**Kick-off: 20 t coil transfer cart on rails**

Plant integrators keep asking us for a cart that carries steel coils between two crane bays. Each one fits it to a single customer's track, so the site-dependent parts must be easy to extend. We expect 30 carts a year. It is a mid-priced product: price matters, but so does a stopped line.

**Load.** One coil of up to 20 t, 1.0 to 2.4 m in diameter and 1.4 to 2.0 m wide. Cranes set coils down hard, so allow 1.5 times the weight. Duty is 20 loaded runs an hour over two shifts.

**Track.** Level, 1,435 mm gauge, 38 kg/m rail, often flush with the floor. Keep 30 mm clear above the rail top. Standard travel is 3 m, and some sites need more. The integrator builds the end stops to our drawing, and the loaded cart must survive hitting them at full speed.

**Size.** At most 3.0 m long, and 2.4 m wide including whatever brings the power. The deck may stand no more than 500 mm over the rail. Empty mass is at most 3 t, lifted from one crane hook without a spreader.

**Running.** The operator walks beside the cart. It needs at least 15 m/min and must stop within 0.5 m. The supply at the trackside is 380 V three-phase, with 2.2 kW for the drive. Anything held in the hand works below 50 V. People nearby must be warned when it moves. If power fails the cart must hold, yet staff must be able to free it for towing.

**Service.** Indoors, up to 35 °C, with scale and dust. A fitter must reach the controls without crawling underneath, and change one wheel without disturbing the others.

We cut, fold, weld, machine and paint in house, from small parts to large frames. Foundries, forges, moulders, platers and the usual catalogue suppliers are within reach.

**Design reasoning**

**What the coil does to the cart**

I assume an empty cart of 2.5 t. Loaded, that is 22.5 t, or 55 kN a wheel. With the 1.5 set-down factor I size each wheel for 84 kN, plus 15% side thrust, either way.

The wheel flanges run 22.5 mm below the rail top, and I dimension the cart upward from their lowest point.

**Holding coils from 1.0 to 2.4 m without adjustment**

Two fixed wedges, each 1,490 mm long, hold the coil with its axis along the rails. At a slope of 26 degrees, a coil touches at its radius times sin 26: 219 mm from the centre line for the smallest and 526 mm for the largest. The straight slope runs from 195 to about 605 mm. The smallest coil hangs 13 mm clear of the deck.

At 35 degrees the largest coil would touch at 688 mm, and the wedge would grow from 255 to about 400 mm high. At 15 degrees, a sideways push of 0.27 g would roll the coil out, against 0.49 g here.

Under the wedges' ends lie two box sections of 220 x 120 x 12 mm, 1,270 mm apart. For each of them, with the coil centred, its worst moment is 73.6 kN x (750 - 219) mm = 39 kN m, or about 146 MPa on the box alone. S355 yields at 355.

Four short wedges, two over each box section, would be 192 kg lighter. But a coil narrower than about 1,050 mm would drop between them, and a 1,400 mm one set down 175 mm off the middle would fall at one end. So each wedge runs through, with seven ribs inside. Between the box sections it bends under 73.6 kN x (635 - 350) mm = 21 kN m. Its section modulus is 352,000 mm³ without the deck's help, which makes 60 MPa. The two wedges weigh 333 kg.

A coil 175 mm off the middle puts 64% of its load on the nearer box section, or 186 MPa, and about 100 kN on a wheel. One bearing then takes 62 kN.

**Wheels inside the girders**

Each pair of wheels runs inside a box girder 230 mm wide, right over the rail. Through the box sections the wedges load the girder only 115 mm from the axle: 73.6 kN x 115 mm = 8.5 kN m, about 19 MPa on the two full webs, and at most 41 MPa where the wheel openings cut them. If the deck passed the load on evenly along the wedges, the girder's middle would see 73.6 kN x (750 - 372) mm = 28 kN m, or 63 MPa.

The alternative is overhung wheels on stub axles. With a lever of 100 mm, a 60 mm journal would see 84,000 x 100 / 21,200 = 396 MPa as the coil lands, and about 260 MPa at every turn. Between two bearings, the more heavily loaded one takes 84 / 2 + 12.6 x 157.5 / 200 = 52 kN. The journal then bends at 52,000 x 48.5 / 21,200 = 119 MPa. Taper roller bearings 32212 are rated at 160 kN static.

The tread is 315 mm. With a 250 mm wheel the reducer would hang only 10 mm over the rail.

The bays are open below, so a complete wheel set drops out by itself. The frame's weight presses the seats' crowns onto the bearing housings, and six M10 screws hold each housing in place. The seats are bored in one clamping of the welded frame, since welding would pull finished seats out of line.

**One driven axle**

| Loaded start | |
|---|---|
| Rolling, 0.75% of 221 kN | 1.7 kN |
| Reaching 0.306 m/s in 2 s | 3.4 kN |
| Torque at the axle | 5.1 kN x 0.1575 m = 800 N m |
| Rated: 14.7 N m x 77 x 0.94 | 1,064 N m |
| Inverter's limit, 1.4 times rated | 1,490 N m |
| Reducer's rating | 1,550 N m |

The driven axle carries half the load, so even at a friction of 0.1 it grips with 11 kN. A second driven axle would add cost and no useful pull.

The 2.2 kW motor drives a hollow-shaft reducer on one wheel shaft. A single shaft through four bearings would be forced to bend with the frame. Instead, a centre shaft floats between two gear couplings, and each wheel shaft is located by its own two bearings.

The reducer's torque arm is 400 mm long: 1,490 / 0.4 = 3.7 kN, or 4.3 kN with the motor's weight, on a rubber bush rated 6 kN.

**Stopping, holding and towing**

The normal stop is a 2 s ramp, which takes 0.31 m. Limit switches act 0.5 m before the track stops. The spring-applied brake gives 16 x 77 = 1,230 N m at the axle when power fails.

A rod from the brake runs through the girder to a knob behind the side plate, where a hand can lift the brake for towing. It springs back when let go. The two beacons are dead in a tow, so a third one with sounder hangs under the box end and runs on cells of its own. Staff must press its button before they lift the brake, and the sign plates must tell them so; they are still blank in the model.

At full speed the loaded cart carries 0.5 x 22,500 x 0.306² = 1,050 J. The two polyurethane buffers at each end take 3,060 J.

**Power and controls**

A battery would need charging and add mass, and a cable reel is a lot of machinery for 3 m. A drag chain beside the cart does it with 49 links, enough for 3.5 m of travel between the track stops. A longer site adds links and cable. People walking beside the cart could trip over the chain, and on about half of the travel its loop hangs in front of the brake's knob, where it could catch the arm that holds the brake off. Before release the chain must move to the cart's other side, which the model doesn't have yet. Still to be worked out are the supply cable's way through the far girder and past the signal cables, and the slack that lets the drawer out. The loop stands 301 mm high, so our drawing for the integrator must show a sheet fence of 350 mm between the chain's run and the people beside it, which has yet to be drawn. Until the chain moves, this fence would also bar the hand's way to the knob, which leads under the side plate's lower edge, 318 mm up.

The pendant and stop circuits run on 36 V or less. Two beacons with sounders work whenever the drive lifts the brake.

The electrical box is a drawer on ball slides. It draws out 500 mm, which brings its back 30 mm past the deck's edge, so the lid comes off in the open while everything stays wired. A tray travels behind it and carries the cable loops. The inverter sits on a heat sink under the box: 35 W x 0.5 K/W puts the sink near 53 °C in a 35 °C bay.

**Lifting from one hook**

Lugs on the girders look obvious, but a sling from them must lean out 47 degrees to pass the side plate, so it can't run to a hook above. They serve for lashing, and for carrying the frame while it is upside down in the works.

Lifting is from four M20 threads through the deck and 20 mm pads. I take 15 kN a point with only two legs carrying: 15 / cos 45 = 21.2 kN, against 24.5 kN for a 2.5 t swivel hoist ring. Flush screws keep scale out of the threads.

**Making thirty a year**

The frame is laser- and plasma-cut S355 plate with sawn sections, welded; nothing there justifies press tools. The bearing housings are cast steel, as eight a cart (240 a year) pay for a pattern. Wheels, bearings, reducer, motor, couplings, chain and switchgear are bought.

**Order of assembly**

1. Weld seat plates and rings into the webs while these lie flat, then close the girders.
2. Join the girders, add the deck and wedges, machine the seats, and paint.
3. Lower the wheel sets into the inverted frame and shim the bearings.
4. Bolt the torque arm to its pad, then lock the reducer's collars, so that the reducer isn't forced sideways.
5. Fit centre shaft, motor, box, chain and cables.

**Check against the brief**

| Target | Verdict |
|---|---|
| 20 t, set down at 1.5 times | Main members met by sums for a centred coil; off-centre landing and wedge seats to be tested |
| Coils 1.0 to 2.4 m, 1.4 to 2.0 m wide | Met; one 1.4 m wide, set down 175 mm off the middle, still lies on both wedges |
| 20 runs an hour, two shifts | Start torque is below rated; weld fatigue to be tested |
| 1,435 mm gauge | Met, flange roots 1,425 mm apart |
| 30 mm over the rail | Met, 38 mm at the switch rollers; the chain lies on the floor beside the track |
| Travel 3 m, extendable | Met, 3.5 m between the track stops, and 3.1 m when the limit switches stop the cart from full speed |
| End stops at full speed | Energy met, 3,060 against 1,050 J; the buffers' supports to be tested |
| 3.0 x 2.4 m | Met, 2.55 m with the plug and 2.11 m with the chain's bracket; the chain's floor run reaches past the cart's end |
| Deck 500 mm over the rail | Met, 428 mm |
| 3 t empty, one hook | Estimated 2.5 t, to be weighed; hoist rings suffice with sling legs of 1.5 m or more |
| 15 m/min on 2.2 kW | Met, 18.4 m/min |
| Stop in 0.5 m | Met by the ramp, 0.31 m; emergency stop to be tested |
| 380 V supply, under 50 V in the hand | Met, at most 36 V |
| Warning, holding, towing | Holding met; sounders of 90 dB warn under power, and in tow once staff switch on the third beacon, but are to be tested against the plant's noise; towing missed where the chain's loop or its fence stands in front of the knob; release force to be tested |
| 35 °C, dust | Inverter temperature and the box's seals to be tested |
| Reach the controls, change one wheel | Met; the wheel change needs the cart lifted, and one driven wheel brings the reducer with it |
| Mid price | Not costed |

**Trade-offs I accept**

- The wedges' cheeks, and the ribs at the inner edges of the box sections, stand over rounded corners, so the deck passes the load across. This needs strain gauges in the overload test.
- Only friction holds a coil lengthwise. At a friction of 0.12, a full-speed buffer hit lets it slide up to 0.306² / (2 x 0.12 x 9.81) = 0.04 m.
- The buffers sit 155 mm behind the deck's edge. Stops must be posts between the rails that reach in under the deck; a plain rail-end stop would meet steel.
- Boring the seats takes a portal mill.
- Spent grease drops out of the wheel bays.

design.py (build123d, millimetres) builds the pieces and their assembly, and ends with product, the parts list, where each made piece names the folder of its shop programs. Its other words: bodies: what moves as one, the first standing still; joins: how the copies of a body hold; joints: a tree, each at 0 in the pose drawn; stops: copies that meet at the end of a range; couples: gears, screws, belts and cables; rolls: how it runs on the floor; order: each copy with the way it comes from, and how far; show: about six seconds of the product at work; along: threaded on before the wire is fixed; carries: the load of its use; yearly: how many are made in a year; spec: the ratings, loads, sizes and flows of such a product; drives: what moves each axis; tools: tool points with their payload; unit: two parts of one bought reducer or screw; harnesses: wires and cables with their ends, holds and runs, cut to length. Part 1 of 4:

FILE: design.py
"""Coil transfer cart for 20 t: a welded deck on four rail wheels, one axle driven, fed through a drag chain and worked from a pendant."""

import math

from build123d import *


# Deck and frame. X runs along the rails; the cart stands on its wheel flanges.
DECK_L, DECK_W, DECK_T, DECK_Z = 2500, 2000, 12, 450
DECK_LIP = 10  # the deck plate overhangs the edge members
PLATE, THICK_PLATE, HEAVY_PLATE = 10, 15, 20
UNDER_Z = DECK_Z - DECK_T
END_X = DECK_L / 2 - DECK_LIP - PLATE  # inner face of the end plates
SIDE_Y = DECK_W / 2 - DECK_LIP - PLATE  # inner face of the side plates, which run out past the end plates
CHANNEL_H, CHANNEL_W, CHANNEL_T = 120, 53, 8
BEAM_Z = UNDER_Z - CHANNEL_H  # underside of all cross members
END_WAIST_Y = 505
GIRDER_Y, GIRDER_W, GIRDER_Z, WEB_T = 750, 230, 105, 12
INNER_Y, OUTER_Y, GIRDER_GAP = GIRDER_Y - GIRDER_W / 2, GIRDER_Y + GIRDER_W / 2, GIRDER_W - 2 * WEB_T
KNEE_X, KNEE_R, NOSE_Z = 990, 100, 260  # the girders' upswept ends
NOSE_ANGLE = math.degrees(math.atan2(NOSE_Z - GIRDER_Z, END_X - KNEE_X))
NOSE_START, NOSE_L = 30, 252
AXLE_X, WHEEL_BAY = 750, 400
BOTTOM_FLANGE_L = 2 * AXLE_X - WHEEL_BAY + WEB_T  # the girder is open below the wheels
DIAPHRAGM_XS = sorted([0] + [i * AXLE_X + j * WHEEL_BAY / 2 for i in (-1, 1) for j in (-1, 1)])
DIAPHRAGM_H = UNDER_Z - GIRDER_Z - 2 * THICK_PLATE
RIB_XS = (-780, -260, 260, 780)
WEDGE_X = 635
BEAM_W, BEAM_T, BEAM_R = 220, 12, 24  # box sections under the wedges' ends
STRINGER_L, STRINGER_YS = 320, (-390, -130, 130, 390)
CROSS_XS = (WEDGE_X - BEAM_W / 2 - STRINGER_L, END_X - STRINGER_L)  # backs of the cross channels, either side of the middle
LUG_X, LUG_LOW, LUG_HIGH, LUG_REACH, LUG_R, LUG_HOLE = 490, 135, 290, 125, 36, 34
# Over each lug a lifting hole through the deck and a pad takes the rigger's swivel hoist ring M20, 2.5 t, from which a sling rises
# freely to one hook. In service a flush blanking screw shuts it
HOIST_Y, HOIST_THREAD, LIFTING_PAD_L, BLANKING_L = (OUTER_Y + SIDE_Y) / 2, 20, 100, 30
HOIST_HOLES = [(i * LUG_X, j * HOIST_Y) for j in (-1, 1) for i in (-1, 1)]

# Coil cradle
WEDGE_W, WEDGE_H, WEDGE_T, WEDGE_ANGLE = 2 * WEDGE_X + BEAM_W, 255, 12, 26  # each wedge runs through over both box sections
WEDGE_RIB_XS = (-WEDGE_X, -531, -265, 0, 265, 531, WEDGE_X)
TOE_Y, TOE_H, HEEL_Y, BACK_RECESS, CREST_R = 195, 52, 665, 18, 20
SLOPE = math.radians(WEDGE_ANGLE)
CREST_Y = TOE_Y + (WEDGE_H - TOE_H) / math.tan(SLOPE)
UNDER_TOE = (TOE_Y + WEDGE_T * math.sin(SLOPE), TOE_H - WEDGE_T * math.cos(SLOPE))
UNDER_CREST = (CREST_Y + WEDGE_T * math.tan(SLOPE / 2), WEDGE_H - WEDGE_T)
BACK_Y = HEEL_Y - BACK_RECESS - WEDGE_T

# Forged crane wheels for 1435 gauge and 38 kg/m rail: the flanges' roots stand 1425 apart. Z is the axle, outward from the wheel's middle.
TREAD_D, FLANGE_D, WHEEL_W, FLANGE_T, FLANGE_TAPER, ROOT_R, WHEEL_CHAMFER = 315, 360, 125, 25, 10, 5, 3
AXLE_Z = FLANGE_D / 2
HUB_L, HUB_D, WHEEL_BORE, WHEEL_PRESS = 105, 135, 85, 0.08  # 85 H7/s6
RIM_BORE, WEB_FACES, WEB_DRAFT, WEB_R = 245, (-34, 10), 10, 8  # as forged
LEAD_IN = 1
M3_HOLE, M4_HOLE, M6_HOLE, M8_HOLE, M10_HOLE = 3.4, 4.5, 6.6, 10, 11

# Taper roller bearing 32212 and its lip seals
BEARING_BORE, BEARING_OD, BEARING_T, CONE_W, CUP_W = 60, 110, 29.75, 28, 24
ROLLERS, ROLLER_D, RACE_ANGLE, ROLLER_LEAN, RACE_APEX, ROLLER_REACH = 19, 11.8, 14.93, 13.13, -167.35, 187.15
BEARING_Z = 85  # the inner ring's shoulder
SEAL_BORE, SEAL_OD, SEAL_W = 105, 130, 12  # it passes over the rollers
SMALL_SEAL_OD, SMALL_SEAL_W = 80, 8

# Bearing housings: their flanges are the round covers on the girders
COVER_D, COVER_T, COVER_RECESS_D, COVER_RECESS = 210, 20, 85, 4
SHIM_T = 1  # the pack is picked on assembly for 0.05 to 0.1 of end float
SEAT_FACE = GIRDER_W / 2 + 2  # the seat rings are faced clear of the web
COVER_Z, COVER_FLAT = SEAT_FACE + SHIM_T, AXLE_Z - GIRDER_Z
COVER_FACE, COVER_CHAMFER = COVER_Z + COVER_T, 2
SEAT_D, SEAT_PLAY, MOUTH_Z = 146, 0.06, 68  # 146 H7/f7: the seat's crown carries the wheel load
GREASE_ROOM_D, GREASE_Z, NIPPLE_TAP = 100, 126, 9
RELIEF_Z, RELIEF_SPOT_D, RELIEF_SPOT = 87.5, 12, 1  # grease leaves between rollers and seal at 0.1 bar; the seals bear 0.5
COVER_SCREW_R, COVER_SCREWS, COVER_SCREW_START, COVER_SCREW_STEP = 85, 6, -10, 40  # flush under the paint
COVER_WELL_D, COVER_WELL, COVER_TAP = 18, 10.5, 23  # the heads float in counterbores, so that the spigot alone locates
COVER_HOLES = [(COVER_SCREW_R * math.cos(a), COVER_SCREW_R * math.sin(a))
               for a in (math.radians(COVER_SCREW_START + k * COVER_SCREW_STEP) for k in range(COVER_SCREWS))]
SEAT_PLATE_W, SEAT_PLATE_LOW, SEAT_PLATE_HIGH = WHEEL_BAY - WEB_T, -70, UNDER_Z - THICK_PLATE - AXLE_Z
SEAT_RING_T, SEAT_RING_GAP, SEAT_FOOT = 47, 0.5, 44  # it stands 13 proud of the seat plate, for a fillet weld of leg 10
SEAT_BEVEL = 12  # 45 degrees: a groove 10 deep in the web and under the cover; it is welded full, and drawn as cut
SEAT_FLANK, SEAT_MOUTH = 15, 154  # the seat opens downward: short parallel flanks, then a flare that leads the housing in

# Shafts and keys to DIN 6885 (width, height, length, depth in the shaft, depth in the hub)
WHEEL_KEY, REDUCER_KEY, COUPLING_KEY = (22, 14, 90, 9, 5.4), (18, 11, 200, 7, 4.4), (16, 10, 80, 6, 4.3)
JOURNAL_D = BEARING_BORE + 0.02  # 60 m6
SHAFT_END, SHOULDER_D, SHOULDER_Z, JOURNAL_END, CENTRE_D = 117, 108, 65, COVER_FACE + 5, 60
WHEEL_SEAT_END = HUB_L / 2 - 1
OUTER_FILLET, INNER_FILLET = 5, 1.2  # the journals' roots bend at every turn; one fillet lies under the spacer's chamfer, one under the cone's corner
JOURNAL_FILLETS = {WHEEL_SEAT_END: OUTER_FILLET, -BEARING_Z: INNER_FILLET}  # by their shoulders
HOLLOW_BORE, HOLLOW_D, HOLLOW_L, SLIP = 60, 85, 210, 0.02  # 60 H7/h6
COLLAR_D, COLLAR_L, SET_SCREW_L, SET_SCREW_ANGLES = 90, 25, 12, (0, -90)

# Flex-rigid gear couplings: the centre shaft floats between them, so each wheel shaft is located by its own bearings alone
COUPLING_Y, COUPLING_D, COUPLING_T, COUPLING_HUB_D, COUPLING_L = 225, 165, 18, 85, 84
COUPLING_BORE, COUPLING_PRESS, COUPLING_GAP = 55, 0.03, 3  # 55 H7/p6; each shaft ends short of the flange's face
COUPLING_BOLT_R, COUPLING_BOLTS, COUPLING_HOLE = 70, 6, 13
BARREL_D, BARREL_L, COUPLING_TEETH, COUPLING_MODULE, TOOTH_W = 112, 60, 48, 2, 20
COUPLING_Z, COUPLING_KEY_Z, COUPLING_BACK = COUPLING_Y - GIRDER_Y, COUPLING_GAP + COUPLING_L / 2, COUPLING_GAP + COUPLING_L
GUARD_R, GUARD_W, GUARD_T, GUARD_EDGE, GUARD_SCREW_Y = 95, 670, 2, 12, 315

# Helical-bevel reducer, hung on the near wheel's shaft. Its torque arm lies flat on the case, 57 off the inner housing and its screws,
# and points away from the motor; the hollow shaft reaches right through it, so that both collars lie in the open
RATIO, EFFICIENCY, REDUCER_Y = 77, 0.94, -450
CASE_BACK, CASE_FRONT, CASE_H, CASE_W, CASE_WALL, CASE_R = -115, 230, 230, 150, 12, 80
BOSS_D, BOSS_Y, ARM_PILOT_D, ARM_BOLT_R, ARM_BOLTS, ARM_BOLT_TAP = 148, 85, 95, 60, 8, 18
INPUT_X, INPUT_Z = 330, 10
ARM_L, ARM_RISE, ARM_RING_D, ARM_EYE_D = 400, 13, 148, 96  # the anchor bolt draws out past the buffer; 3.7 kN on the bush at the torque limit
ARM_FIXING_HOLES = [(100, 0), (ARM_L - 70, 0)]  # it is screwed down by them for boring, and hung for painting
BUSH_D, BUSH_L, BUSH_BORE, BUSH_SLEEVE_D, BUSH_RUBBER_L = 60, 60, 20, 36, 52
ARM_Y = REDUCER_Y - BOSS_Y - HEAVY_PLATE / 2
ARM_PAD_D, ARM_PAD_L, ARM_PAD_TAP, ARM_PAD_DRILL = 70, INNER_Y + ARM_Y - BUSH_L / 2, 36, 44  # on the web, in the stiff corner of nose plate and end plate

# Brake motor, IEC 100L B5: Z is the shaft, the terminal box faces +Y
MOTOR_RPM, MOTOR_TORQUE, TORQUE_LIMIT = 1430, 14.7, 1.4  # the inverter holds the torque to this multiple
MOTOR_FLANGE_D, MOTOR_FLANGE_T, MOTOR_SPIGOT_D, MOTOR_BOLT_R, MOTOR_SHAFT_D, MOTOR_SHAFT_L = 250, 13, 180, 107.5, 28, 60
MOTOR_D, FINS_FRONT, FINS_BACK, SHIELD_Z, COWL_Z = 196, -50, -234, -246, -350
BRAKE_D, BRAKE_L, BRAKE_LEAD_Z = 128, 50, -284
TBOX_W, TBOX_L, TBOX_Z, TBOX_FLOOR, TBOX_TOP, TBOX_WALL = 130, 150, -135, 100, 158, 6
TBOX_BACK = TBOX_Z - TBOX_L / 2
TBOX_SCREWS = [(i * (TBOX_W / 2 - 7), TBOX_Z + j * (TBOX_L / 2 - 7)) for i in (-1, 1) for j in (-1, 1)]
TBOX_GLAND_Y, POWER_GLAND_X, BRAKE_GLAND_X = 130, 15, -32
STUD_XS, STUD_ZS, STUD_Y, MOTOR_EARTH = (-16, 6, 28), (-108, -86), 119, (50, -108)
RECTIFIER_X, RECTIFIER_Z = -45, -120

# The brake's hand release: a rod in its yoke runs through the girder to a knob behind the side plate. Pulled toward the box end with
# about 25 N it frees a dead cart for towing; let go, the brake's springs close again. Radii count from the motor's axis
RELEASE_Z, RELEASE_RISE, RELEASE_SWING = -278, 18, 11
YOKE_R, YOKE_T, YOKE_W, YOKE_PIN, STEM_D, STEM_R = 68, 6, 20, 8, 18, 112
ROD_D, ROD_L, ROD_THREAD = 12, 410, 20
ROD_SLOT_W = 45  # the rod stays free while it rises and falls with the motor, which rocks on the torque arm's bush and has play in its bolts
ROD_SLOT_BACK = 11  # from the rod at rest to the slots' rear ends, which catch it if it is pushed the wrong way
KNOB_D, KNOB_H, KNOB_THREAD = 40, 37, 21

# Electric box: its own origin is the middle of its underside
BOX_L, BOX_W, BOX_H, BOX_T, BOX_LIP, BOX_Z = 450, 410, 150, 1.5, 22, 158
BOX_X = END_X - BOX_L / 2
BOX_RELIEF, BOX_SEAM = 5, 0.5  # reliefs and seams are welded shut, and drawn as cut
GASKET_FREE, GASKET_T, LID_SPACER_D = 3, 2, 8  # the foam is squeezed by a third, onto spacers
WASHER_FREE, WASHER_T = 1.2, 1  # rubber sealing washers are squeezed by a sixth
LAMP_AT, STOP_AT, SOCKET_AT, EARTH_AT = (57, 96), (105, 96), (158, 96), (5, 104)  # across and up the face
TEST_EARTH_AT = (174, 16)  # the bare screw head for the earth tester's probe
BOND_AT, RING_T = (150, 110), 1
PANEL_HOLE, SOCKET_L = 22.5, 14
SOCKET_THREAD, PLUG_THREAD, PLUG_D, PLUG_L = 20, 23, 28, 72  # M23 circular connectors
SOCKET_FLANGE, SOCKET_FLANGE_T, SOCKET_SCREWS = 32, 3, [(i * 12.5, j * 12.5) for i in (-1, 1) for j in (-1, 1)]
LID_L, LID_LIP = BOX_L + 2 * (BOX_T + BOX_SEAM), 18  # the lid turns down over face and back
LID_SCREW_IN, LID_SCREW_PITCH = 13, 220
LID_HOLES = ([(i * (BOX_L / 2 - LID_SCREW_IN), j * LID_SCREW_PITCH / 2) for i in (-1, 1) for j in (-1, 1)]
             + [(i * LID_SCREW_PITCH / 2, j * (BOX_W / 2 - LID_SCREW_IN)) for j in (-1, 1) for i in (-1, 1)])
STANDOFFS = [(-190, -135), (-190, 72), (170, -135), (170, 135)]
STANDOFF_H, STANDOFF_D, CLINCH_D, SLIDE_CLINCH_D = 12, 7.1, 6.4, 5.4
LINE_Z = 45  # level with the terminals
LINES = {"supply": -80, "motor": -20, "signal": 40}  # no plug fits another's socket
POLES = {"supply": 4, "motor": 6, "signal": 9, "pendant": 8}
POWER_D, SIGNAL_D, LOOM_D = 10, 6, 15  # cables

# The box is a drawer: it runs on two three-part ball slides between angle rails, and a keeper that falls shut holds it in
SLIDE_L, SLIDE_T, SLIDE_WALL, SLIDE_BALL, SLIDE_Z = 500, 12.7, 1.2, 3.5, 182
SLIDE_FRONT, SLIDE_STROKE = BOX_L / 2 - 5, SLIDE_L / 2  # the stroke of each stage
RAIL_SCREW_XS, DRAWER_SCREW_XS, ACCESS_D = (-165, 0, 165), (-110, 110), 10  # from the box's middle
ANGLE_W, ANGLE_T, RAIL_Z = 40, 5, 155
RAIL_Y = BOX_W / 2 + SLIDE_T
RAIL_FLOAT = 4  # each rail is bolted under its hangers with so much play each way, and takes its place from the box
HANGER_Y, HANGER_Z = RAIL_Y + ANGLE_T + RAIL_FLOAT, RAIL_Z + 2 * ANGLE_T
HANGER_BOLT, RAIL_WASHER_D, RAIL_WASHER_T = (ANGLE_W + ANGLE_T) / 2, 22, 2  # the bolt, from the hanger's heel
KEEPER_W, KEEPER_H, KEEPER_T, KEEPER_Y, KEEPER_Z, KEEPER_TAIL = 62, 40, 5, 248, 197, 10  # Y and Z: its pivot
KEEPER_STOP = (-10, -(KEEPER_H + 8.5) / 2)  # the screw head that it rests on, shut and open, from the pivot
KEEPER_SWING = round(180 + 2 * math.degrees(math.atan(KEEPER_STOP[0] / KEEPER_STOP[1])), 1)

# The cable tray is screwed to the box's back and travels with it. Drawn right out it still reaches behind the clips, so the loops
# lie inside it at every place of the drawer and cross no edge. Its origin is on the box's back, at its own underside
TRAY_L, TRAY_W, TRAY_H, TRAY_T, TRAY_Z = 680, 360, 100, BOX_T, 3
TRAY_LIP, TRAY_TAB, TRAY_TAB_H = 14, 23, 80  # all rims are turned outward
TRAY_END_W = TRAY_W - 6 * TRAY_T  # the open corners drain it
TRAY_HOLES = [(i * (TRAY_W / 2 + 13), TRAY_H / 2 + j * 28) for i in (-1, 1) for j in (-1, 1)]

# Switchgear on the mounting plate, in the box's X and Y, with Z from the plate's face
MOUNT_BACK, MOUNT_FRONT, MOUNT_W, MOUNT_T = -201, 181, 360, 5
DIN_W, DIN_H = 35, 7.5  # top-hat rail to EN 60715
TERMINAL_X, TERMINAL_L, TERMINAL_PITCH, TERMINAL_RAIL = -143, 42, 6.2, (-112, 78)
BLOCKS = {"supply": (LINES["supply"], 3), "earth": (-53, 4), "motor": (LINES["motor"], 5), "signal": (LINES["signal"], 8)}  # place and poles
GEAR_X, GEAR_L, GEAR_RAIL = 28, 76, (-176, 28)
GEAR = {"Breaker": (-147, 54), "Fuse holder": (-92, 54), "Main contactor": (-42, 44), "Brake contactor": (3, 44)}  # place and width
INVERTER_Y, INVERTER_L, INVERTER_W, INVERTER_H, INVERTER_BASE = 89, 128, 108, 96, 5
INVERTER_FEET = [(i * (INVERTER_L / 2 - 6), j * (INVERTER_W / 2 - 6)) for i in (-1, 1) for j in (-1, 1)]
INVERTER_WINDOW = (INVERTER_L + 6, INVERTER_W + 6)  # in the mounting plate and the box's floor
POWER_Z, CONTROL_Z = 28, 50  # the two levels of terminals
DUCT_W, DUCT_H, DUCT_T, DUCT_XS, DUCT_Y, DUCT_SLOT, DUCT_PITCH = 30, 60, 1.5, (-80, 136), 163, 14, 20
DUCT_FROM, DUCT_TO = -176, DUCT_Y + DUCT_W / 2
TRANSFORMER_AT, TRANSFORMER_FEET = (-163, 130), [(i * 20, j * 42) for i in (-1, 1) for j in (-1, 1)]
RAIL_SCREW_IN = 35
RAIL_SCREWS = [(x, y) for x, (a, b) in ((TERMINAL_X, TERMINAL_RAIL), (GEAR_X, GEAR_RAIL)) for y in (a + RAIL_SCREW_IN, b - RAIL_SCREW_IN)]
DUCT_SCREW_YS, CROSS_DUCT_SCREW = (-130, 120), 60
DUCT_SCREWS = [(x, y) for x in DUCT_XS for y in DUCT_SCREW_YS] + [(GEAR_X + i * CROSS_DUCT_SCREW, DUCT_Y) for i in (-1, 1)]
TRANSFORMER_SCREWS = [(TRANSFORMER_AT[0] + x, TRANSFORMER_AT[1] + y) for x, y in TRANSFORMER_FEET]
INVERTER_SCREWS = [(GEAR_X + x, INVERTER_Y + y) for x, y in INVERTER_FEET]

# The inverter stands on a heat sink under the box's floor, whose fins lie along the rails in the open air
SINK_X, SINK_Y, SINK_L, SINK_BASE = -28, 35, 300, 10
FINS, FIN_PITCH, FIN_T, FIN_H = 25, 12, 3, 30
SINK_GASKET_FREE, SINK_GASKET_T, SINK_LAND = 1.5, 1.25, 25  # the rubber is squeezed by a sixth
SINK_SCREW_X, SINK_SCREW_Y = 80, 6 * FIN_PITCH  # all screws come out between two fins
SINK_HOLES = [(i * SINK_SCREW_X, j * SINK_SCREW_Y) for i in (-1, 0, 1) for j in (-1, 0, 1) if i or j]
SINK_SCREWS = [(GEAR_X + x, INVERTER_Y + y) for x, y in SINK_HOLES]
SINK_TAPS = [(x - SINK_X, y - SINK_Y) for x, y in SINK_SCREWS + INVERTER_SCREWS]
INVERTER_DROP = MOUNT_T + STANDOFF_H + SINK_GASKET_T  # from the mounting plate's face down to the sink

# Drag chain and its bracket
LINK_PITCH, LINK_H, LINK_W, LINK_INSIDE, LINK_BAR, LINK_PIN, LINK_TURN = 45, 42, 56, 38, 4, 10, 20
LINK_STOP = 26
CHAIN_X, CHAIN_Y, UPPER_LINKS, LINKS = 935, -1075, 5, 49  # links for 3.5 m of track; a longer track takes more
END_LINK_TAIL, END_SCREW_X, END_SCREW_Y = 25, 8, 12
BRACKET_X, BRACKET_Z, BRACKET_ANGLE, BRACKET_L = 930, 237, 40, 235
FOOT_L, FOOT_H, FOOT_HOLES = 110, 70, [(i * 40, j * 20) for i in (-1, 1) for j in (-1, 1)]
CONDUIT_D, CONDUIT_T, CONDUIT_X, CONDUIT_Z, CONDUIT_L = 27, 2.5, 1010, 292, 260  # through the girder

# Fittings under the deck
BEACON_X, BEACON_Y, BEACON_Z, BEACON_D, BEACON_H, BEACON_SCREW_R, BEACON_FOOT = 1160, 560, 340, 92, 150, 55, 3
SHELF_L, SHELF_W = 140, 150
# A pair of buffers takes 3 kJ, twice the loaded cart under power; they meet track stops 212 over the rail, inboard of the beacons
BUFFER_X, BUFFER_Y, BUFFER_Z, BUFFER_D, BUFFER_PLATE, BUFFER_STUD = 950, STRINGER_YS[-1], 235, 125, 130, 16
SWITCH_X, SWITCH_Z, SWITCH_T, SWITCH_HOLES = 380, 175, 38, [(-15, -30), (15, 30)]  # EN 50041
MOTOR_LANE, BEACON_LANE, LIMIT_LANE = STRINGER_YS[0], 450, 520  # cable ways along the cart
SUPPLY_CLIP_X, MOTOR_CLIP_X, RIM_CLIP_YS, FRAME_EARTH_AT = 700, 660, (250, 160), (665, 120)  # two clips hold each cable up over the tray's rim
POWER_CLIPS = [(x, -y) for x in (SUPPLY_CLIP_X, MOTOR_CLIP_X) for y in RIM_CLIP_YS]
LOOM_CLIPS = [(SUPPLY_CLIP_X, y) for y in RIM_CLIP_YS]
CROSSING_LANE, CROSSING_YS = 370, (200, -200)  # two signal cables cross the cart under the inner channel, behind the tray's loops
MOTOR_CONDUIT = (100, 490)
CLIP_SCREW, CLIP_LEG, CLIP_WALL = 16, 2, 2.3
RATING_X, RATING_Z, RATING_L, RATING_H, RATING_T = -1157, 374, 110, 70, 1
SIGN_X, SIGN_Z, SIGN_L, SIGN_H, SIGN_R = 1168, 382, 145, 85, 5  # a sign plate on each of the other three corners

PENDANT_X, PENDANT_Y, PENDANT_TURN = 1084, -912, 56
PENDANT_L, PENDANT_W, PENDANT_H, PENDANT_SEAM, PENDANT_NECK, SLEEVE_L = 165, 62, 56, 24, 26, 92
BUTTON_PITCH, BUTTON_D, MUSHROOM_D, MUSHROOM_H = 36, 22, 30, 14

HEX = {3: (5.5, 2, 2.4), 4: (7, 2.8, 3.2), 5: (8, 3.5, 4.7), 6: (10, 4, 5.2), 8: (13, 5.3, 6.8), 10: (16, 6.4, 8.4), 12: (18, 7.5, 10.8), 20: (30, 12.5, 18)}  # across flats, head, nut
UP = (Align.CENTER, Align.CENTER, Align.MIN)
DOWN = (Align.CENTER, Align.CENTER, Align.MAX)


def at(origin, x=(1, 0, 0), z=(0, 0, 1)):
    return Plane(origin, x, z).location


def nearest(sketch, *points):
    """The corners of a sketch at these points."""
    return [sketch.vertices().sort_by_distance(p)[0] for p in points]


def plate(length, width, thickness, corner=0, holes=(), d=0):
    """A rectangular plate about the origin, with its corners cut off and its holes."""
    with BuildPart() as part:
        with BuildSketch() as outline:
            Rectangle(length, width)
            if corner:
                chamfer(outline.vertices(), corner)
            if holes:
                with Locations(*holes):
                    Circle(d / 2, mode=Mode.SUBTRACT)
        extrude(amount=thickness)
    return part.part


def turned(profile):
    """A body of revolution about Z, from its outline as (diameter, z)."""
    with BuildPart() as part:
        with BuildSketch(Plane.XZ):
            Polygon(*[(d / 2, z) for d, z in profile], align=None)
        revolve(axis=Axis.Z)
    return part.part


def ring(bore, d, length, edge=0):
    with BuildPart() as part:
        Cylinder(d / 2, length, align=UP)
        Hole(bore / 2)
        if edge:
            chamfer(part.edges().filter_by(GeomType.CIRCLE), edge)
    return part.part


def hexagon(flats, z, height):
    with BuildPart() as part:
        with BuildSketch(Plane.XY.offset(z)):
            RegularPolygon(flats / 2, 6, major_radius=False)
        extrude(amount=height)
    return part.part


# ---------------------------------------------------------------- frame


def make_deck_plate():
    with BuildPart() as deck:
        with BuildSketch():
            RectangleRounded(DECK_L, DECK_W, 5)
        extrude(amount=DECK_T)
        with Locations(*HOIST_HOLES):
            Hole(HOIST_THREAD / 2)  # M20, tapped in one with the lifting pads after welding
    return deck.part


def ring_outline(gap=0):
    """A seat ring from outside: round like the cover, and cut off below."""
    with BuildSketch() as outline:
        Circle(COVER_D / 2 + gap)
        with Locations((0, -SEAT_FOOT)):
            Rectangle(COVER_D, COVER_D, align=(Align.CENTER, Align.MAX), mode=Mode.SUBTRACT)
    return outline.sketch


def seat_cutout():  # the wheels come in from below
    with BuildSketch() as cutout:
        add(ring_outline(SEAT_RING_GAP))
        Rectangle(SEAT_MOUTH, AXLE_Z, align=(Align.CENTER, Align.MAX))
    return cutout.sketch


def make_girder_web():
    cutout = seat_cutout()
    with BuildPart() as web:
        with BuildSketch() as outline:
            Polygon((-KNEE_X, GIRDER_Z), (KNEE_X, GIRDER_Z), (END_X, NOSE_Z), (END_X, UNDER_Z), (-END_X, UNDER_Z), (-END_X, NOSE_Z), align=None)
            fillet(outline.vertices().group_by(Axis.Y)[0], KNEE_R)
            with Locations((-AXLE_X, AXLE_Z), (AXLE_X, AXLE_Z)):
                add(cutout, mode=Mode.SUBTRACT)
        extrude(amount=WEB_T)
    return web.part


def near_web(y):
    """A web of the chain side, so far from the centre line. The outer web's slot ends the release rod's swing"""
    rise, swing = math.radians(RELEASE_RISE), math.radians(RELEASE_SWING)
    slant = math.atan(math.tan(swing) / math.cos(rise))
    stroke = (OUTER_Y + REDUCER_Y) * math.tan(slant) + ROD_D / 2 / math.cos(slant)
    with BuildPart() as web:
        add(make_girder_web())
        with Locations((CONDUIT_X, CONDUIT_Z)):
            Hole(CONDUIT_D / 2 + 0.1)
        with BuildSketch(), Locations((INPUT_X - AXLE_X - RELEASE_Z - ROD_SLOT_BACK, AXLE_Z + INPUT_Z + (y + REDUCER_Y) * math.tan(rise))):
            RectangleRounded(stroke + ROD_SLOT_BACK, ROD_SLOT_W, WEB_T / 2, align=(Align.MIN, Align.CENTER))
        extrude(amount=WEB_T, mode=Mode.SUBTRACT)
    return web.part


def make_conduit_web():
    return near_web(INNER_Y + WEB_T / 2)


def make_bracket_web():
    with BuildPart() as web:
        add(near_web(OUTER_Y - WEB_T / 2))
        with Locations((BRACKET_X, BRACKET_Z)), Locations(*FOOT_HOLES):
            Hole(4)  # M8
    return web.part


def make_seat_plate():  # it lines the wheel bay from diaphragm to diaphragm and up to the top flange
    with BuildPart() as seat:
        with BuildSketch() as outline:
            with Locations((0, SEAT_PLATE_LOW)):
                Rectangle(SEAT_PLATE_W, SEAT_PLATE_HIGH - SEAT_PLATE_LOW, align=(Align.CENTER, Align.MIN))
            chamfer(outline.vertices().group_by(Axis.Y)[-1], 12)
            add(seat_cutout(), mode=Mode.SUBTRACT)
        extrude(amount=HEAVY_PLATE)
    return seat.part


def horseshoe(stock=0):
    """A seat ring's outline, with so much left in its seat."""
    flank = [(SEAT_D / 2 - stock, 0), (SEAT_D / 2 - stock, -SEAT_FLANK), (SEAT_MOUTH / 2 - stock, -SEAT_FOOT)]
    with BuildSketch() as outline:
        add(ring_outline())
        Circle(SEAT_D / 2 - stock, mode=Mode.SUBTRACT)
        Polygon(*[(-x, y) for x, y in flank], *reversed(flank), align=None, mode=Mode.SUBTRACT)
    return outline.sketch


def make_seat_ring():  # groove weld and fillet bear its 52 kN at 8 MPa; seat, face and screw holes are then cut in one clamping of the frame
    with BuildPart() as seat:
        extrude(horseshoe(), SEAT_RING_T)
        chamfer(seat.edges().group_by(Axis.Z)[-1].filter_by(GeomType.CIRCLE).group_by(SortBy.RADIUS)[-1], SEAT_BEVEL)
        rim = seat.edges().group_by(Axis.Z)[-1]
        chamfer([e for e in rim if abs((e @ 0).X) + abs((e @ 1).X) < SEAT_MOUTH], LEAD_IN)
        with Locations((0, 0, SEAT_RING_T)), Locations(*COVER_HOLES):
            Hole(5, COVER_TAP)  # M10
            Hole(4.25)
    return seat.part


def make_top_flange():
    return plate(2 * END_X, GIRDER_GAP, THICK_PLATE)


def make_bottom_flange():
    return plate(BOTTOM_FLANGE_L, GIRDER_GAP, THICK_PLATE)


def make_nose_plate():
    return plate(NOSE_L, GIRDER_GAP, THICK_PLATE)


def make_diaphragm():  # its cut corners clear the long welds and vent the box
    return plate(GIRDER_GAP, DIAPHRAGM_H, WEB_T, 20)


def make_end_plate():
    half = [(END_WAIST_Y, BEAM_Z), (INNER_Y, NOSE_Z), (OUTER_Y, NOSE_Z), (SIDE_Y, BEAM_Z), (SIDE_Y, UNDER_Z)]
    with BuildPart() as end:
        with BuildSketch():
            Polygon(*half, *[(-y, z) for y, z in reversed(half)], align=None)
        extrude(amount=PLATE)
    return end.part


def make_side_plate():
    return plate(DECK_L, CHANNEL_H, PLATE)


def make_rating_plate():
    return plate(RATING_L, RATING_H, RATING_T, 2)


def make_sign_plate():
    with BuildPart() as sign:
        with BuildSketch():
            RectangleRounded(SIGN_L, SIGN_H, SIGN_R)
        extrude(amount=RATING_T)
    return sign.part


LANE_TAPS = [s * y for s in (-1, 1) for y in (GUARD_SCREW_Y, BEACON_LANE + CLIP_SCREW, LIMIT_LANE + CLIP_SCREW)]
CHANNEL_TAPS = [*LANE_TAPS, *CROSSING_YS]
BEAM_TAPS = ([(0, y) for y in (*LANE_TAPS, CROSSING_LANE + CLIP_SCREW)] + [(x - WEDGE_X - CLIP_SCREW, y) for x, y in POWER_CLIPS + LOOM_CLIPS]
             + [(FRAME_EARTH_AT[0] - WEDGE_X, FRAME_EARTH_AT[1])])


def make_cross_channel():  # along X, its back on Z = 0
    with BuildPart() as bar:
        with BuildSketch(Plane.YZ):
            Rectangle(CHANNEL_H, CHANNEL_W, align=(Align.CENTER, Align.MIN))
            with Locations((0, CHANNEL_T)):
                Rectangle(CHANNEL_H - 2 * CHANNEL_T, CHANNEL_W, align=(Align.CENTER, Align.MIN), mode=Mode.SUBTRACT)
        extrude(amount=INNER_Y, both=True)
        with Locations(*[at((x, -CHANNEL_H / 2, CHANNEL_W / 2), z=(0, -1, 0)) for x in CHANNEL_TAPS]):
            Hole(2.5, CHANNEL_T)  # M5 for cable clips and the guard
    return bar.part


def make_cradle_beam():
    with BuildPart() as beam:
        with BuildSketch(Plane.XZ):
            RectangleRounded(BEAM_W, CHANNEL_H, BEAM_R)
            RectangleRounded(BEAM_W - 2 * BEAM_T, CHANNEL_H - 2 * BEAM_T, BEAM_R - BEAM_T, mode=Mode.SUBTRACT)
        extrude(amount=INNER_Y, both=True)
        with Locations(*[at((x, y, -CHANNEL_H / 2), z=(0, 0, -1)) for x, y in BEAM_TAPS]):
            Hole(2.5, BEAM_T)  # M5 for cable clips, the earth strap and the guard; the spare ones vent the beam
    return beam.part


def make_stringer():
    return plate(STRINGER_L, CHANNEL_H, THICK_PLATE, 12)


def make_middle_stringer():  # it reaches into both inner cross channels
    with BuildPart() as stringer:
        add(plate(2 * (CROSS_XS[0] - CHANNEL_T), CHANNEL_H - 2 * CHANNEL_T - 1, THICK_PLATE, 12))
        Box(2 * (CROSS_XS[0] - CHANNEL_W - 2), CHANNEL_H, THICK_PLATE, align=UP)
    return stringer.part


def make_overhang_rib():
    with BuildPart() as rib:
        with BuildSketch() as outline:
            with Locations((OUTER_Y, UNDER_Z)):
                Rectangle(SIDE_Y - OUTER_Y, CHANNEL_H - PLATE, align=(Align.MIN, Align.MAX))
            chamfer(outline.vertices().group_by(Axis.Y)[-1], 12)
        extrude(amount=PLATE)
    return rib.part


def make_lifting_lug():  # it carries the frame while that is upside down, and lashes the cart down for shipping
    with BuildPart() as lug:
        with BuildSketch() as outline:
            Polygon((0, LUG_LOW), (20, LUG_LOW), (LUG_REACH, LUG_HIGH), (0, LUG_HIGH), align=None)
            fillet(nearest(outline, (LUG_REACH, LUG_HIGH)), LUG_R)
            with Locations(outline.edges().filter_by(GeomType.CIRCLE)[0].arc_center):
                Circle(LUG_HOLE / 2, mode=Mode.SUBTRACT)
        extrude(amount=HEAVY_PLATE)
    return lug.part


def make_lifting_pad():  # it lies under the deck from web to side plate, with a fillet weld of leg 8 all round
    return plate(LIFTING_PAD_L, SIDE_Y - OUTER_Y, HEAVY_PLATE, holes=[(0, 0)], d=HOIST_THREAD)


def make_wedge_cheek():
    with BuildPart() as cheek:
        with BuildSketch() as outline:
            Polygon((UNDER_TOE[0], 0), (HEEL_Y, 0), (HEEL_Y, UNDER_CREST[1]), UNDER_CREST, UNDER_TOE, align=None)
            fillet(nearest(outline, UNDER_CREST), CREST_R)
        extrude(amount=WEDGE_T)
    return cheek.part


def make_wedge_rib():
    toe = (UNDER_TOE[0] + WEDGE_T, UNDER_TOE[1] + WEDGE_T * math.tan(SLOPE))
    with BuildPart() as rib:
        with BuildSketch() as outline:
            Polygon((toe[0], 0), (BACK_Y, 0), (BACK_Y, UNDER_CREST[1]), UNDER_CREST, toe, align=None)
            chamfer(nearest(outline, (BACK_Y, 0)), WEDGE_T)  # vents one bay into the next
            fillet(nearest(outline, UNDER_CREST), CREST_R)
        extrude(amount=WEDGE_T)
    return rib.part


def make_wedge_top():
    with BuildPart() as top:
        with BuildSketch(Plane.YZ) as section:
            Polygon(UNDER_TOE, UNDER_CREST, (HEEL_Y, UNDER_CREST[1]), (HEEL_Y, WEDGE_H), (CREST_Y, WEDGE_H), (TOE_Y, TOE_H), align=None)
            fillet(nearest(section, UNDER_CREST), CREST_R)
            fillet(nearest(section, (CREST_Y, WEDGE_H)), CREST_R + WEDGE_T)
        extrude(amount=WEDGE_W / 2, both=True)
    return top.part


def make_wedge_back():  # its cut corners vent the wedge
    return plate(WEDGE_W - 2 * WEDGE_T, UNDER_CREST[1], WEDGE_T, 4)


def make_wedge_toe():
    return plate(WEDGE_W - 2 * WEDGE_T, UNDER_TOE[1], WEDGE_T)


def angle(leg, length):
    """Equal angle along Z, its heel on the axis."""
    with BuildPart() as bar:
        with BuildSketch():
            Rectangle(leg, ANGLE_T, align=Align.MIN)
            Rectangle(ANGLE_T, leg, align=Align.MIN)
        extrude(amount=length / 2, both=True)
    return bar.part


HANGER_L, HANGER_MID = UNDER_Z - HANGER_Z, (UNDER_Z + HANGER_Z) / 2
KEEPER_TAPS = {d: [(KEEPER_Y + y - HANGER_Y, 0, KEEPER_Z + z - HANGER_MID)] for d, (y, z) in ((4, (0, 0)), (5, KEEPER_STOP))}  # M4 and M5
RAIL_HOLES = {d: [(SLIDE_Z - RAIL_Z, 0, x) for x in xs] for d, xs in ((M4_HOLE, RAIL_SCREW_XS), (ACCESS_D, DRAWER_SCREW_XS))}
RAIL_BOLTS = [(0, HANGER_Y + HANGER_BOLT - RAIL_Y, s * (x - BOX_X))
              for s in (-1, 1) for x in (END_X - HANGER_BOLT, CROSS_XS[1] + HANGER_BOLT)]  # from both ends, so that the rails are alike
ARM_HOLES = [(BRACKET_X + BRACKET_ANGLE / 2 - CHAIN_X + END_SCREW_X, 0, -CHAIN_Y - OUTER_Y - PLATE - BRACKET_L / 2 + s * END_SCREW_Y) for s in (-1, 1)]


def drilled_angle(leg, length, holes):
    """holes: the spots for each diameter."""
    with BuildPart() as bar:
        add(angle(leg, length))
        for d, spots in holes.items():
            with Locations(*[at(p, z=(0, -1, 0)) for p in spots]):
                Hole(d / 2, ANGLE_T)
    return bar.part


def make_box_hanger():
    return angle(ANGLE_W, HANGER_L)


def make_keeper_hanger():
    return drilled_angle(ANGLE_W, HANGER_L, KEEPER_TAPS)


def make_hanger_foot():  # it caps a hanger; its wide hole takes up the welded frame's scatter round an M6 screw
    with BuildPart() as foot:
        Box(ANGLE_W, ANGLE_W, ANGLE_T, align=Align.MIN)
        with Locations((HANGER_BOLT, HANGER_BOLT)):
            Hole(3 + RAIL_FLOAT)
    return foot.part


def make_box_rail():
    with BuildPart() as rail:
        add(drilled_angle(ANGLE_W, BOX_L, RAIL_HOLES))
        with Locations(*[at(p, (0, 1, 0), (-1, 0, 0)) for p in RAIL_BOLTS]):
            Hole(M6_HOLE / 2, ANGLE_T)
    return rail.part


def make_box_keeper():
    return plate(KEEPER_W, KEEPER_H, KEEPER_T, 3, [(KEEPER_W / 2 - KEEPER_TAIL, 0)], 5.3)


def folded_section(width, height, thickness):
    """A sheet with both edges turned up, its underside on Y = 0."""
    with BuildSketch() as section:
        Rectangle(width, height, align=(Align.CENTER, Align.MIN))
        with Locations((0, thickness)):
            Rectangle(width - 2 * thickness, height, align=(Align.CENTER, Align.MIN), mode=Mode.SUBTRACT)
        fillet(section.vertices().group_by(Axis.Y)[1], thickness)
        fillet(section.vertices().group_by(Axis.Y)[0], 2 * thickness)
    return section.sketch


def tray_fold(*corners):
    """A section of the tray's sheet, along the middle of its thickness."""
    with BuildSketch() as section:
        with BuildLine():
            FilletPolyline(*corners, radius=1.5 * TRAY_T)
        trace(line_width=TRAY_T)
    return section.sketch


def make_cable_tray():
    half, bend = TRAY_T / 2, 2 * TRAY_T
    side, end, rim = TRAY_W / 2 - half, half - TRAY_L, TRAY_H - half
    wall = [(side, half), (side, rim), (TRAY_W / 2 + TRAY_LIP, rim)]
    with BuildPart() as tray:
        with BuildSketch(Plane.YZ.offset(bend - TRAY_L)):
            add(tray_fold(*[(-y, z) for y, z in reversed(wall)], *wall))
        extrude(amount=TRAY_L - 2 * bend)
        with BuildSketch(Plane.XZ):
            add(tray_fold((TRAY_LIP - TRAY_L, half), (end, half), (end, rim), (-TRAY_L - TRAY_LIP, rim)))
        extrude(amount=TRAY_END_W / 2, both=True)
        with BuildSketch(Plane.XY.offset(TRAY_H / 2)):
            for s in (-1, 1):
                add(tray_fold((-TRAY_TAB, s * side), (-half, s * side), (-half, s * (TRAY_W / 2 + TRAY_TAB))))
        extrude(amount=TRAY_TAB_H / 2, both=True)
        with Locations(Plane.YZ), Locations(*TRAY_HOLES):
            Hole(M6_HOLE / 2, TRAY_T)
    return tray.part


def make_bracket_foot():
    return plate(FOOT_L, FOOT_H, PLATE, 3, FOOT_HOLES, M8_HOLE)


def make_bracket_arm():
    return drilled_angle(BRACKET_ANGLE, BRACKET_L, {M6_HOLE: ARM_HOLES})


def make_girder_conduit():
    return ring(CONDUIT_D - 2 * CONDUIT_T, CONDUIT_D, CONDUIT_L)


def make_motor_conduit():
    return ring(CONDUIT_D - 2 * CONDUIT_T, CONDUIT_D, MOTOR_CONDUIT[1] - MOTOR_CONDUIT[0])


def make_conduit_bush():
    bore = CONDUIT_D - 2 * CONDUIT_T
    return turned([(bore - 3, -10), (bore - 1, -10), (bore + 0.04, -9), (bore + 0.04, 0), (CONDUIT_D - 0.5, 0), (CONDUIT_D - 0.5, 3), (bore + 1, 3), (bore - 3, 1)])


BEACON_HOLES = [(BEACON_SCREW_R * math.cos(a), BEACON_SCREW_R * math.sin(a)) for a in (k * math.tau / 3 for k in range(3))]


def make_beacon_shelf():
    return plate(SHELF_L, SHELF_W, PLATE, 12, BEACON_HOLES, 5)


def make_switch_pad():
    return plate(100, 124, WEB_T, 5, SWITCH_HOLES, 5)


def make_buffer_bracket():
    return plate(BUFFER_PLATE, BUFFER_PLATE, HEAVY_PLATE, 25, [(0, 0)], BUFFER_STUD)


def make_buffer_gusset():  # a keel from the cradle beam to the end plate, notched for the cross channel and arched over the reducer
    back, face, top, low = WEDGE_X + BEAM_W / 2, BUFFER_X + HEAVY_PLATE, BUFFER_Z + BUFFER_PLATE / 2, BUFFER_Z - BUFFER_PLATE / 2 + PLATE
    arch = (AXLE_X - CASE_BACK + PLATE, AXLE_Z + CASE_H / 2 + PLATE)
    with BuildPart() as gusset:
        with BuildSketch() as outline:
            Polygon((back, arch[1]), arch, (arch[0], low), (BUFFER_X, low), (BUFFER_X, top), (face, top), (face + 25, BEAM_Z),
                    (END_X, BEAM_Z), (END_X, UNDER_Z), (back, UNDER_Z), align=None)
            with Locations((CROSS_XS[1], BEAM_Z)):
                Rectangle(CHANNEL_W + 1, CHANNEL_H, align=(Align.MAX, Align.MIN), mode=Mode.SUBTRACT)
            fillet(nearest(outline, arch), CASE_R + PLATE)
            chamfer(nearest(outline, (arch[0], low)), 30)
            chamfer(nearest(outline, (END_X, UNDER_Z), (CROSS_XS[1], UNDER_Z)), 12)
        extrude(amount=HEAVY_PLATE)
    return gusset.part


def make_arm_pad():
    with BuildPart() as pad:
        Cylinder(ARM_PAD_D / 2, ARM_PAD_L, align=UP)
        with Locations((0, 0, ARM_PAD_L)):
            Hole(BUSH_BORE / 2, ARM_PAD_TAP)  # M20
            Hole(8.75, ARM_PAD_DRILL)
    return pad.part

# ---------------------------------------------------------------- running gear


def hub_keyway(bore, key, length):
    """What the broach takes out of a bore along Z, toward +X."""
    with BuildPart() as way:
        Box(bore / 2 + key[4], key[0], 2 * length, align=(Align.MIN, Align.CENTER, Align.CENTER))
    return way.part


def key_seat(d, key, z):
    """The floor of a keyway on the +X side of a shaft."""
    return at((d / 2 - key[3], 0, z), (0, 0, 1), (1, 0, 0))


def keyed_shaft(profile, keyways, fillets=()):
    with BuildPart() as shaft:
        with BuildSketch(Plane.XZ) as section:
            Polygon((0, profile[0][1]), *[(d / 2, z) for d, z in profile], (0, profile[-1][1]), align=None)
            for z in fillets:
                fillet(nearest(section, (JOURNAL_D / 2, z)), fillets[z])
        revolve(axis=Axis.Z)
        for d, key, z in keyways:
            with BuildSketch(Plane(key_seat(d, key, z))):
                SlotOverall(key[2], key[0])
            extrude(amount=key[1], mode=Mode.SUBTRACT)
    return shaft.part


def land(d, start, stop, lead=LEAD_IN):
    """One diameter of a shaft, with its lead-in at the start."""
    return [(d - 2 * LEAD_IN, start), (d, start + math.copysign(lead, stop - start)), (d, stop)]


# Shaft outlines, each from its end toward the largest diameter
OUTER_STEPS = land(JOURNAL_D, SHAFT_END, WHEEL_SEAT_END, 2) + land(WHEEL_BORE + WHEEL_PRESS, WHEEL_SEAT_END, -HUB_L / 2, 3) + [(SHOULDER_D, -HUB_L / 2)]
SEAL_STEPS = land(SEAL_BORE, -BEARING_Z, -SHOULDER_Z, 3) + [(SHOULDER_D, -SHOULDER_Z)]
IDLE_STEPS = land(JOURNAL_D, -SHAFT_END, -BEARING_Z, 2) + SEAL_STEPS
COUPLING_SEAT, REDUCER_SEAT, REDUCER_Z = COUPLING_BORE + COUPLING_PRESS, HOLLOW_BORE - SLIP, -REDUCER_Y - GIRDER_Y
DRIVE_END, CENTRE_END = COUPLING_Z + COUPLING_GAP, COUPLING_Y - COUPLING_GAP
DRIVE_STEPS = (land(COUPLING_SEAT, DRIVE_END, DRIVE_END + COUPLING_L, 2) + land(REDUCER_SEAT, DRIVE_END + COUPLING_L, -JOURNAL_END)
               + [(JOURNAL_D, -JOURNAL_END), (JOURNAL_D, -BEARING_Z)] + SEAL_STEPS)
CENTRE_STEPS = [land(COUPLING_SEAT, s * CENTRE_END, s * (CENTRE_END - COUPLING_L), 2) + [(CENTRE_D, s * (CENTRE_END - COUPLING_L))] for s in (-1, 1)]
DRIVE_KEYWAYS = [(WHEEL_BORE, WHEEL_KEY, -1), (HOLLOW_BORE, REDUCER_KEY, REDUCER_Z), (COUPLING_BORE, COUPLING_KEY, COUPLING_Z + COUPLING_KEY_Z)]
CENTRE_KEYWAYS = [(COUPLING_BORE, COUPLING_KEY, s * (COUPLING_Y - COUPLING_KEY_Z)) for s in (-1, 1)]


def make_idle_shaft():
    return keyed_shaft(IDLE_STEPS + OUTER_STEPS[::-1], [], JOURNAL_FILLETS)


def make_drive_shaft():  # both are alike, and either takes the reducer
    return keyed_shaft(DRIVE_STEPS + OUTER_STEPS[::-1], DRIVE_KEYWAYS, JOURNAL_FILLETS)


def make_centre_shaft():  # it carries the far wheel's torque only, and drops out when the couplings' bolts are drawn
    return keyed_shaft(CENTRE_STEPS[0] + CENTRE_STEPS[1][::-1], CENTRE_KEYWAYS)


def wheel_hollows():
    """The hollows on both sides of the web."""
    lean, top = math.tan(math.radians(WEB_DRAFT)), WHEEL_W / 2 + 10
    with BuildPart() as hollows:
        for side, floor in zip((-1, 1), WEB_FACES):
            hub, rim = [[(d / 2 + way * (face - z) * lean, side * z) for z in (side * floor, top)] for d, way, face in ((HUB_D, 1, HUB_L / 2), (RIM_BORE, -1, WHEEL_W / 2))]
            with BuildSketch(Plane.XZ) as section:
                Polygon(*rim, *hub[::-1], align=None)
                fillet(nearest(section, hub[0], rim[0]), WEB_R)
            revolve(axis=Axis.Z)
    return hollows.part


def make_idle_wheel():
    face, hub, root = WHEEL_W / 2, HUB_L / 2, FLANGE_T - WHEEL_W / 2
    bore, step, tread, flange = WHEEL_BORE / 2, (HUB_D + RIM_BORE) / 4, TREAD_D / 2, FLANGE_D / 2
    tip = root - (flange - tread) * math.tan(math.radians(FLANGE_TAPER))
    with BuildPart() as wheel:
        with BuildSketch(Plane.XZ) as section:
            Polygon((bore, -hub), (step, -hub), (step, -face), (flange, -face), (flange, tip), (tread, root),
                    (tread, face), (step, face), (step, hub), (bore, hub), align=None)
            fillet(nearest(section, (tread, root)), ROOT_R)
            chamfer(nearest(section, (flange, -face), (flange, tip), (tread, face)), WHEEL_CHAMFER)
            chamfer(nearest(section, (bore, -hub), (bore, hub)), LEAD_IN)
        revolve(axis=Axis.Z)
        add(wheel_hollows(), mode=Mode.SUBTRACT)
    return wheel.part


def make_drive_wheel():
    with BuildPart() as wheel:
        add(make_idle_wheel())
        add(hub_keyway(WHEEL_BORE, WHEEL_KEY, HUB_L), mode=Mode.SUBTRACT)
    return wheel.part


SPACER_BORE, SPACER_L = BEARING_BORE + 0.1, BEARING_Z - HUB_L / 2


def make_wheel_spacer():  # the outer seal runs on it; its bore clears the journal's fillet either way round
    with BuildPart() as spacer:
        add(ring(SPACER_BORE, SEAL_BORE, SPACER_L))
        chamfer(spacer.edges().filter_by(GeomType.CIRCLE).group_by(SortBy.RADIUS)[0], OUTER_FILLET)
        chamfer(spacer.edges().filter_by(GeomType.CIRCLE).group_by(SortBy.RADIUS)[-1], LEAD_IN)
    return spacer.part


CUP_Z, SPIGOT_D = BEARING_Z + BEARING_T, SEAT_D - SEAT_PLAY
CUP_SEAT = BEARING_OD - 0.03  # 110 N7
SEAL_FLOOR = MOUTH_Z + LEAD_IN + SEAL_W
HOUSING_BORE = [(SEAL_OD + 2 * LEAD_IN, MOUTH_Z), (SEAL_OD, MOUTH_Z + LEAD_IN), (SEAL_OD, SEAL_FLOOR),
                (CUP_SEAT + 2 * LEAD_IN, SEAL_FLOOR), (CUP_SEAT, SEAL_FLOOR + LEAD_IN), (CUP_SEAT, CUP_Z)]
GREASE_ROOM = [(GREASE_ROOM_D + 0.6, CUP_Z), (GREASE_ROOM_D, GREASE_Z - 2), (GREASE_ROOM_D - 4, GREASE_Z)]  # as cast
HOUSING_SPIGOT = land(SPIGOT_D, MOUTH_Z, COVER_Z)
HOUSING_RIM = [(COVER_D - 2 * COVER_CHAMFER, COVER_FACE), (COVER_D, COVER_FACE - COVER_CHAMFER), (COVER_D, COVER_Z + COVER_CHAMFER), (COVER_D - 2 * COVER_CHAMFER, COVER_Z)]
COVER_DISH = [(COVER_RECESS_D, COVER_FACE), (COVER_RECESS_D, COVER_FACE - COVER_RECESS)]
PASSAGE_D = BEARING_BORE + 6
SEAL_POCKET = [(SMALL_SEAL_OD + 1, COVER_FACE), (SMALL_SEAL_OD, COVER_FACE - 0.5), (SMALL_SEAL_OD, COVER_FACE - SMALL_SEAL_W), (PASSAGE_D, COVER_FACE - SMALL_SEAL_W)]
GREASE_WAY = COVER_FLAT - GREASE_ROOM_D / 2 + 3
NIPPLE_SEAT = at((0, -COVER_FLAT, GREASE_Z - 2), z=(0, -1, 0))
RELIEF_WAY = (SEAT_D - BEARING_OD) / 2
RELIEF_SEAT = at((0, RELIEF_SPOT - SEAT_D / 2, RELIEF_Z), z=(0, -1, 0))  # under the spigot, in the seat's open mouth


def housing(middle):
    with BuildPart() as part:
        add(turned(HOUSING_SPIGOT + HOUSING_RIM[::-1] + middle + (HOUSING_BORE + GREASE_ROOM)[::-1]))
        split(bisect_by=Plane.XZ.offset(COVER_FLAT), keep=Keep.BOTTOM)  # flush with the girder's underside
        with Locations(Plane.XY.offset(COVER_FACE)), Locations(*COVER_HOLES):
            CounterBoreHole(M10_HOLE / 2, COVER_WELL_D / 2, COVER_WELL, COVER_T)  # ISO 4762 M10
        with Locations(RELIEF_SEAT):
            Cylinder(RELIEF_SPOT_D / 2, RELIEF_SPOT, align=UP, mode=Mode.SUBTRACT)
        for port, depth in ((NIPPLE_SEAT, GREASE_WAY), (RELIEF_SEAT, RELIEF_WAY)):
            with Locations(port):
                Hole(3, NIPPLE_TAP)  # M6
                Hole(2.5, depth)
    return part.part


def make_bearing_housing():
    return housing(COVER_DISH + [(0, COVER_FACE - COVER_RECESS), (0, GREASE_Z)])


def make_through_housing():
    return housing(SEAL_POCKET + [(PASSAGE_D, GREASE_Z)])


def make_bearing_shim():
    with BuildPart() as shim:
        with BuildSketch():
            add(ring_outline())
            Circle(SEAT_D / 2 + LEAD_IN, mode=Mode.SUBTRACT)
            Rectangle(SEAT_D + 2 * LEAD_IN, COVER_D, align=(Align.CENTER, Align.MAX), mode=Mode.SUBTRACT)
            with Locations(*COVER_HOLES):
                Circle(M10_HOLE / 2, mode=Mode.SUBTRACT)
        extrude(amount=SHIM_T)
    return shim.part


GUARD_SCREW_XS = (AXLE_X - CROSS_XS[1] + CHANNEL_W / 2, AXLE_X - WEDGE_X)
GUARD_HOLES = [(x, s * GUARD_SCREW_Y) for x in GUARD_SCREW_XS for s in (-1, 1)]
GUARD_H = BEAM_Z - AXLE_Z


def make_coupling_guard():  # a trough about the axle, hung from the cross members
    outer, under = GUARD_R + GUARD_T, GUARD_H - GUARD_T
    back, front = GUARD_SCREW_XS[0] - GUARD_EDGE, GUARD_SCREW_XS[1] + GUARD_EDGE
    with BuildPart() as guard:
        with BuildSketch(Plane.XZ) as section:
            Circle(outer)
            Polygon((-outer, 0), (outer, 0), (outer, under), (front, under), (front, GUARD_H), (back, GUARD_H), (back, under), (-outer, under), align=None)
            Circle(GUARD_R, mode=Mode.SUBTRACT)
            Rectangle(2 * GUARD_R, GUARD_H, align=(Align.CENTER, Align.MIN), mode=Mode.SUBTRACT)
            fillet(nearest(section, (-outer, under), (outer, under)), GUARD_T)
            fillet(nearest(section, (-GUARD_R, GUARD_H), (GUARD_R, GUARD_H)), 2 * GUARD_T)
        extrude(amount=GUARD_W / 2, both=True)
        with Locations(*[(x, y, GUARD_H) for x, y in GUARD_HOLES]):
            Hole(M6_HOLE / 2, GUARD_T)
    return guard.part


COUPLING_HOLES = [(p.position.X, p.position.Y) for p in PolarLocations(COUPLING_BOLT_R, COUPLING_BOLTS, 30)]
PITCH_R = COUPLING_TEETH * COUPLING_MODULE / 2


def coupling_flange(bore):
    with BuildPart() as flange:
        add(ring(bore, COUPLING_D, COUPLING_T, LEAD_IN))
        with Locations(*COUPLING_HOLES):
            Hole(COUPLING_HOLE / 2)  # reamed for the fitted bolts, which centre the flanges
    return flange.part


def coupling_teeth(play):
    m = COUPLING_MODULE
    with BuildSketch() as teeth:
        Circle(PITCH_R - 1.25 * m + 5 * play)
        with PolarLocations(PITCH_R, COUPLING_TEETH):
            Polygon((-1.5 * m, -1.3 * m - play), (m + 5 * play, -0.4 * m), (m + 5 * play, 0.4 * m), (-1.5 * m, 1.3 * m + play), align=None)
    return teeth.sketch


def make_coupling_half():  # the rigid half
    with BuildPart() as half:
        add(coupling_flange(COUPLING_BORE))
        add(ring(COUPLING_BORE, COUPLING_HUB_D, COUPLING_BACK, LEAD_IN))
        add(hub_keyway(COUPLING_BORE, COUPLING_KEY, COUPLING_BACK), mode=Mode.SUBTRACT)
    return half.part


def make_coupling_hub():
    with BuildPart() as hub:
        with BuildSketch(Plane.XY.offset(TOOTH_W / 2)):
            add(coupling_teeth(0))
        extrude(amount=TOOTH_W)
        Hole(COUPLING_BORE / 2)
        add(ring(COUPLING_BORE, COUPLING_HUB_D, COUPLING_L, LEAD_IN))
        add(hub_keyway(COUPLING_BORE, COUPLING_KEY, COUPLING_L), mode=Mode.SUBTRACT)
    return hub.part


def make_coupling_sleeve():  # the hub tilts and slides in its greased teeth
    with BuildPart() as sleeve:
        add(coupling_flange(COUPLING_HUB_D + 1))
        add(ring(COUPLING_HUB_D + 1, BARREL_D, BARREL_L, LEAD_IN))
        extrude(coupling_teeth(0.1), BARREL_L - PLATE, mode=Mode.SUBTRACT)
    return sleeve.part


def make_shaft_collar():
    with BuildPart() as collar:
        add(ring(HOLLOW_BORE, COLLAR_D, COLLAR_L, LEAD_IN))
        with Locations(*[Rot(0, 0, a) * at((COLLAR_D / 2, 0, COLLAR_L / 2), (0, 1, 0), (1, 0, 0)) for a in SET_SCREW_ANGLES]):
            Hole(5, COLLAR_D / 2)  # M10
    return collar.part


ARM_BOLT_HOLES = [(p.position.X, p.position.Y) for p in PolarLocations(ARM_BOLT_R, ARM_BOLTS, -ARM_RISE)]
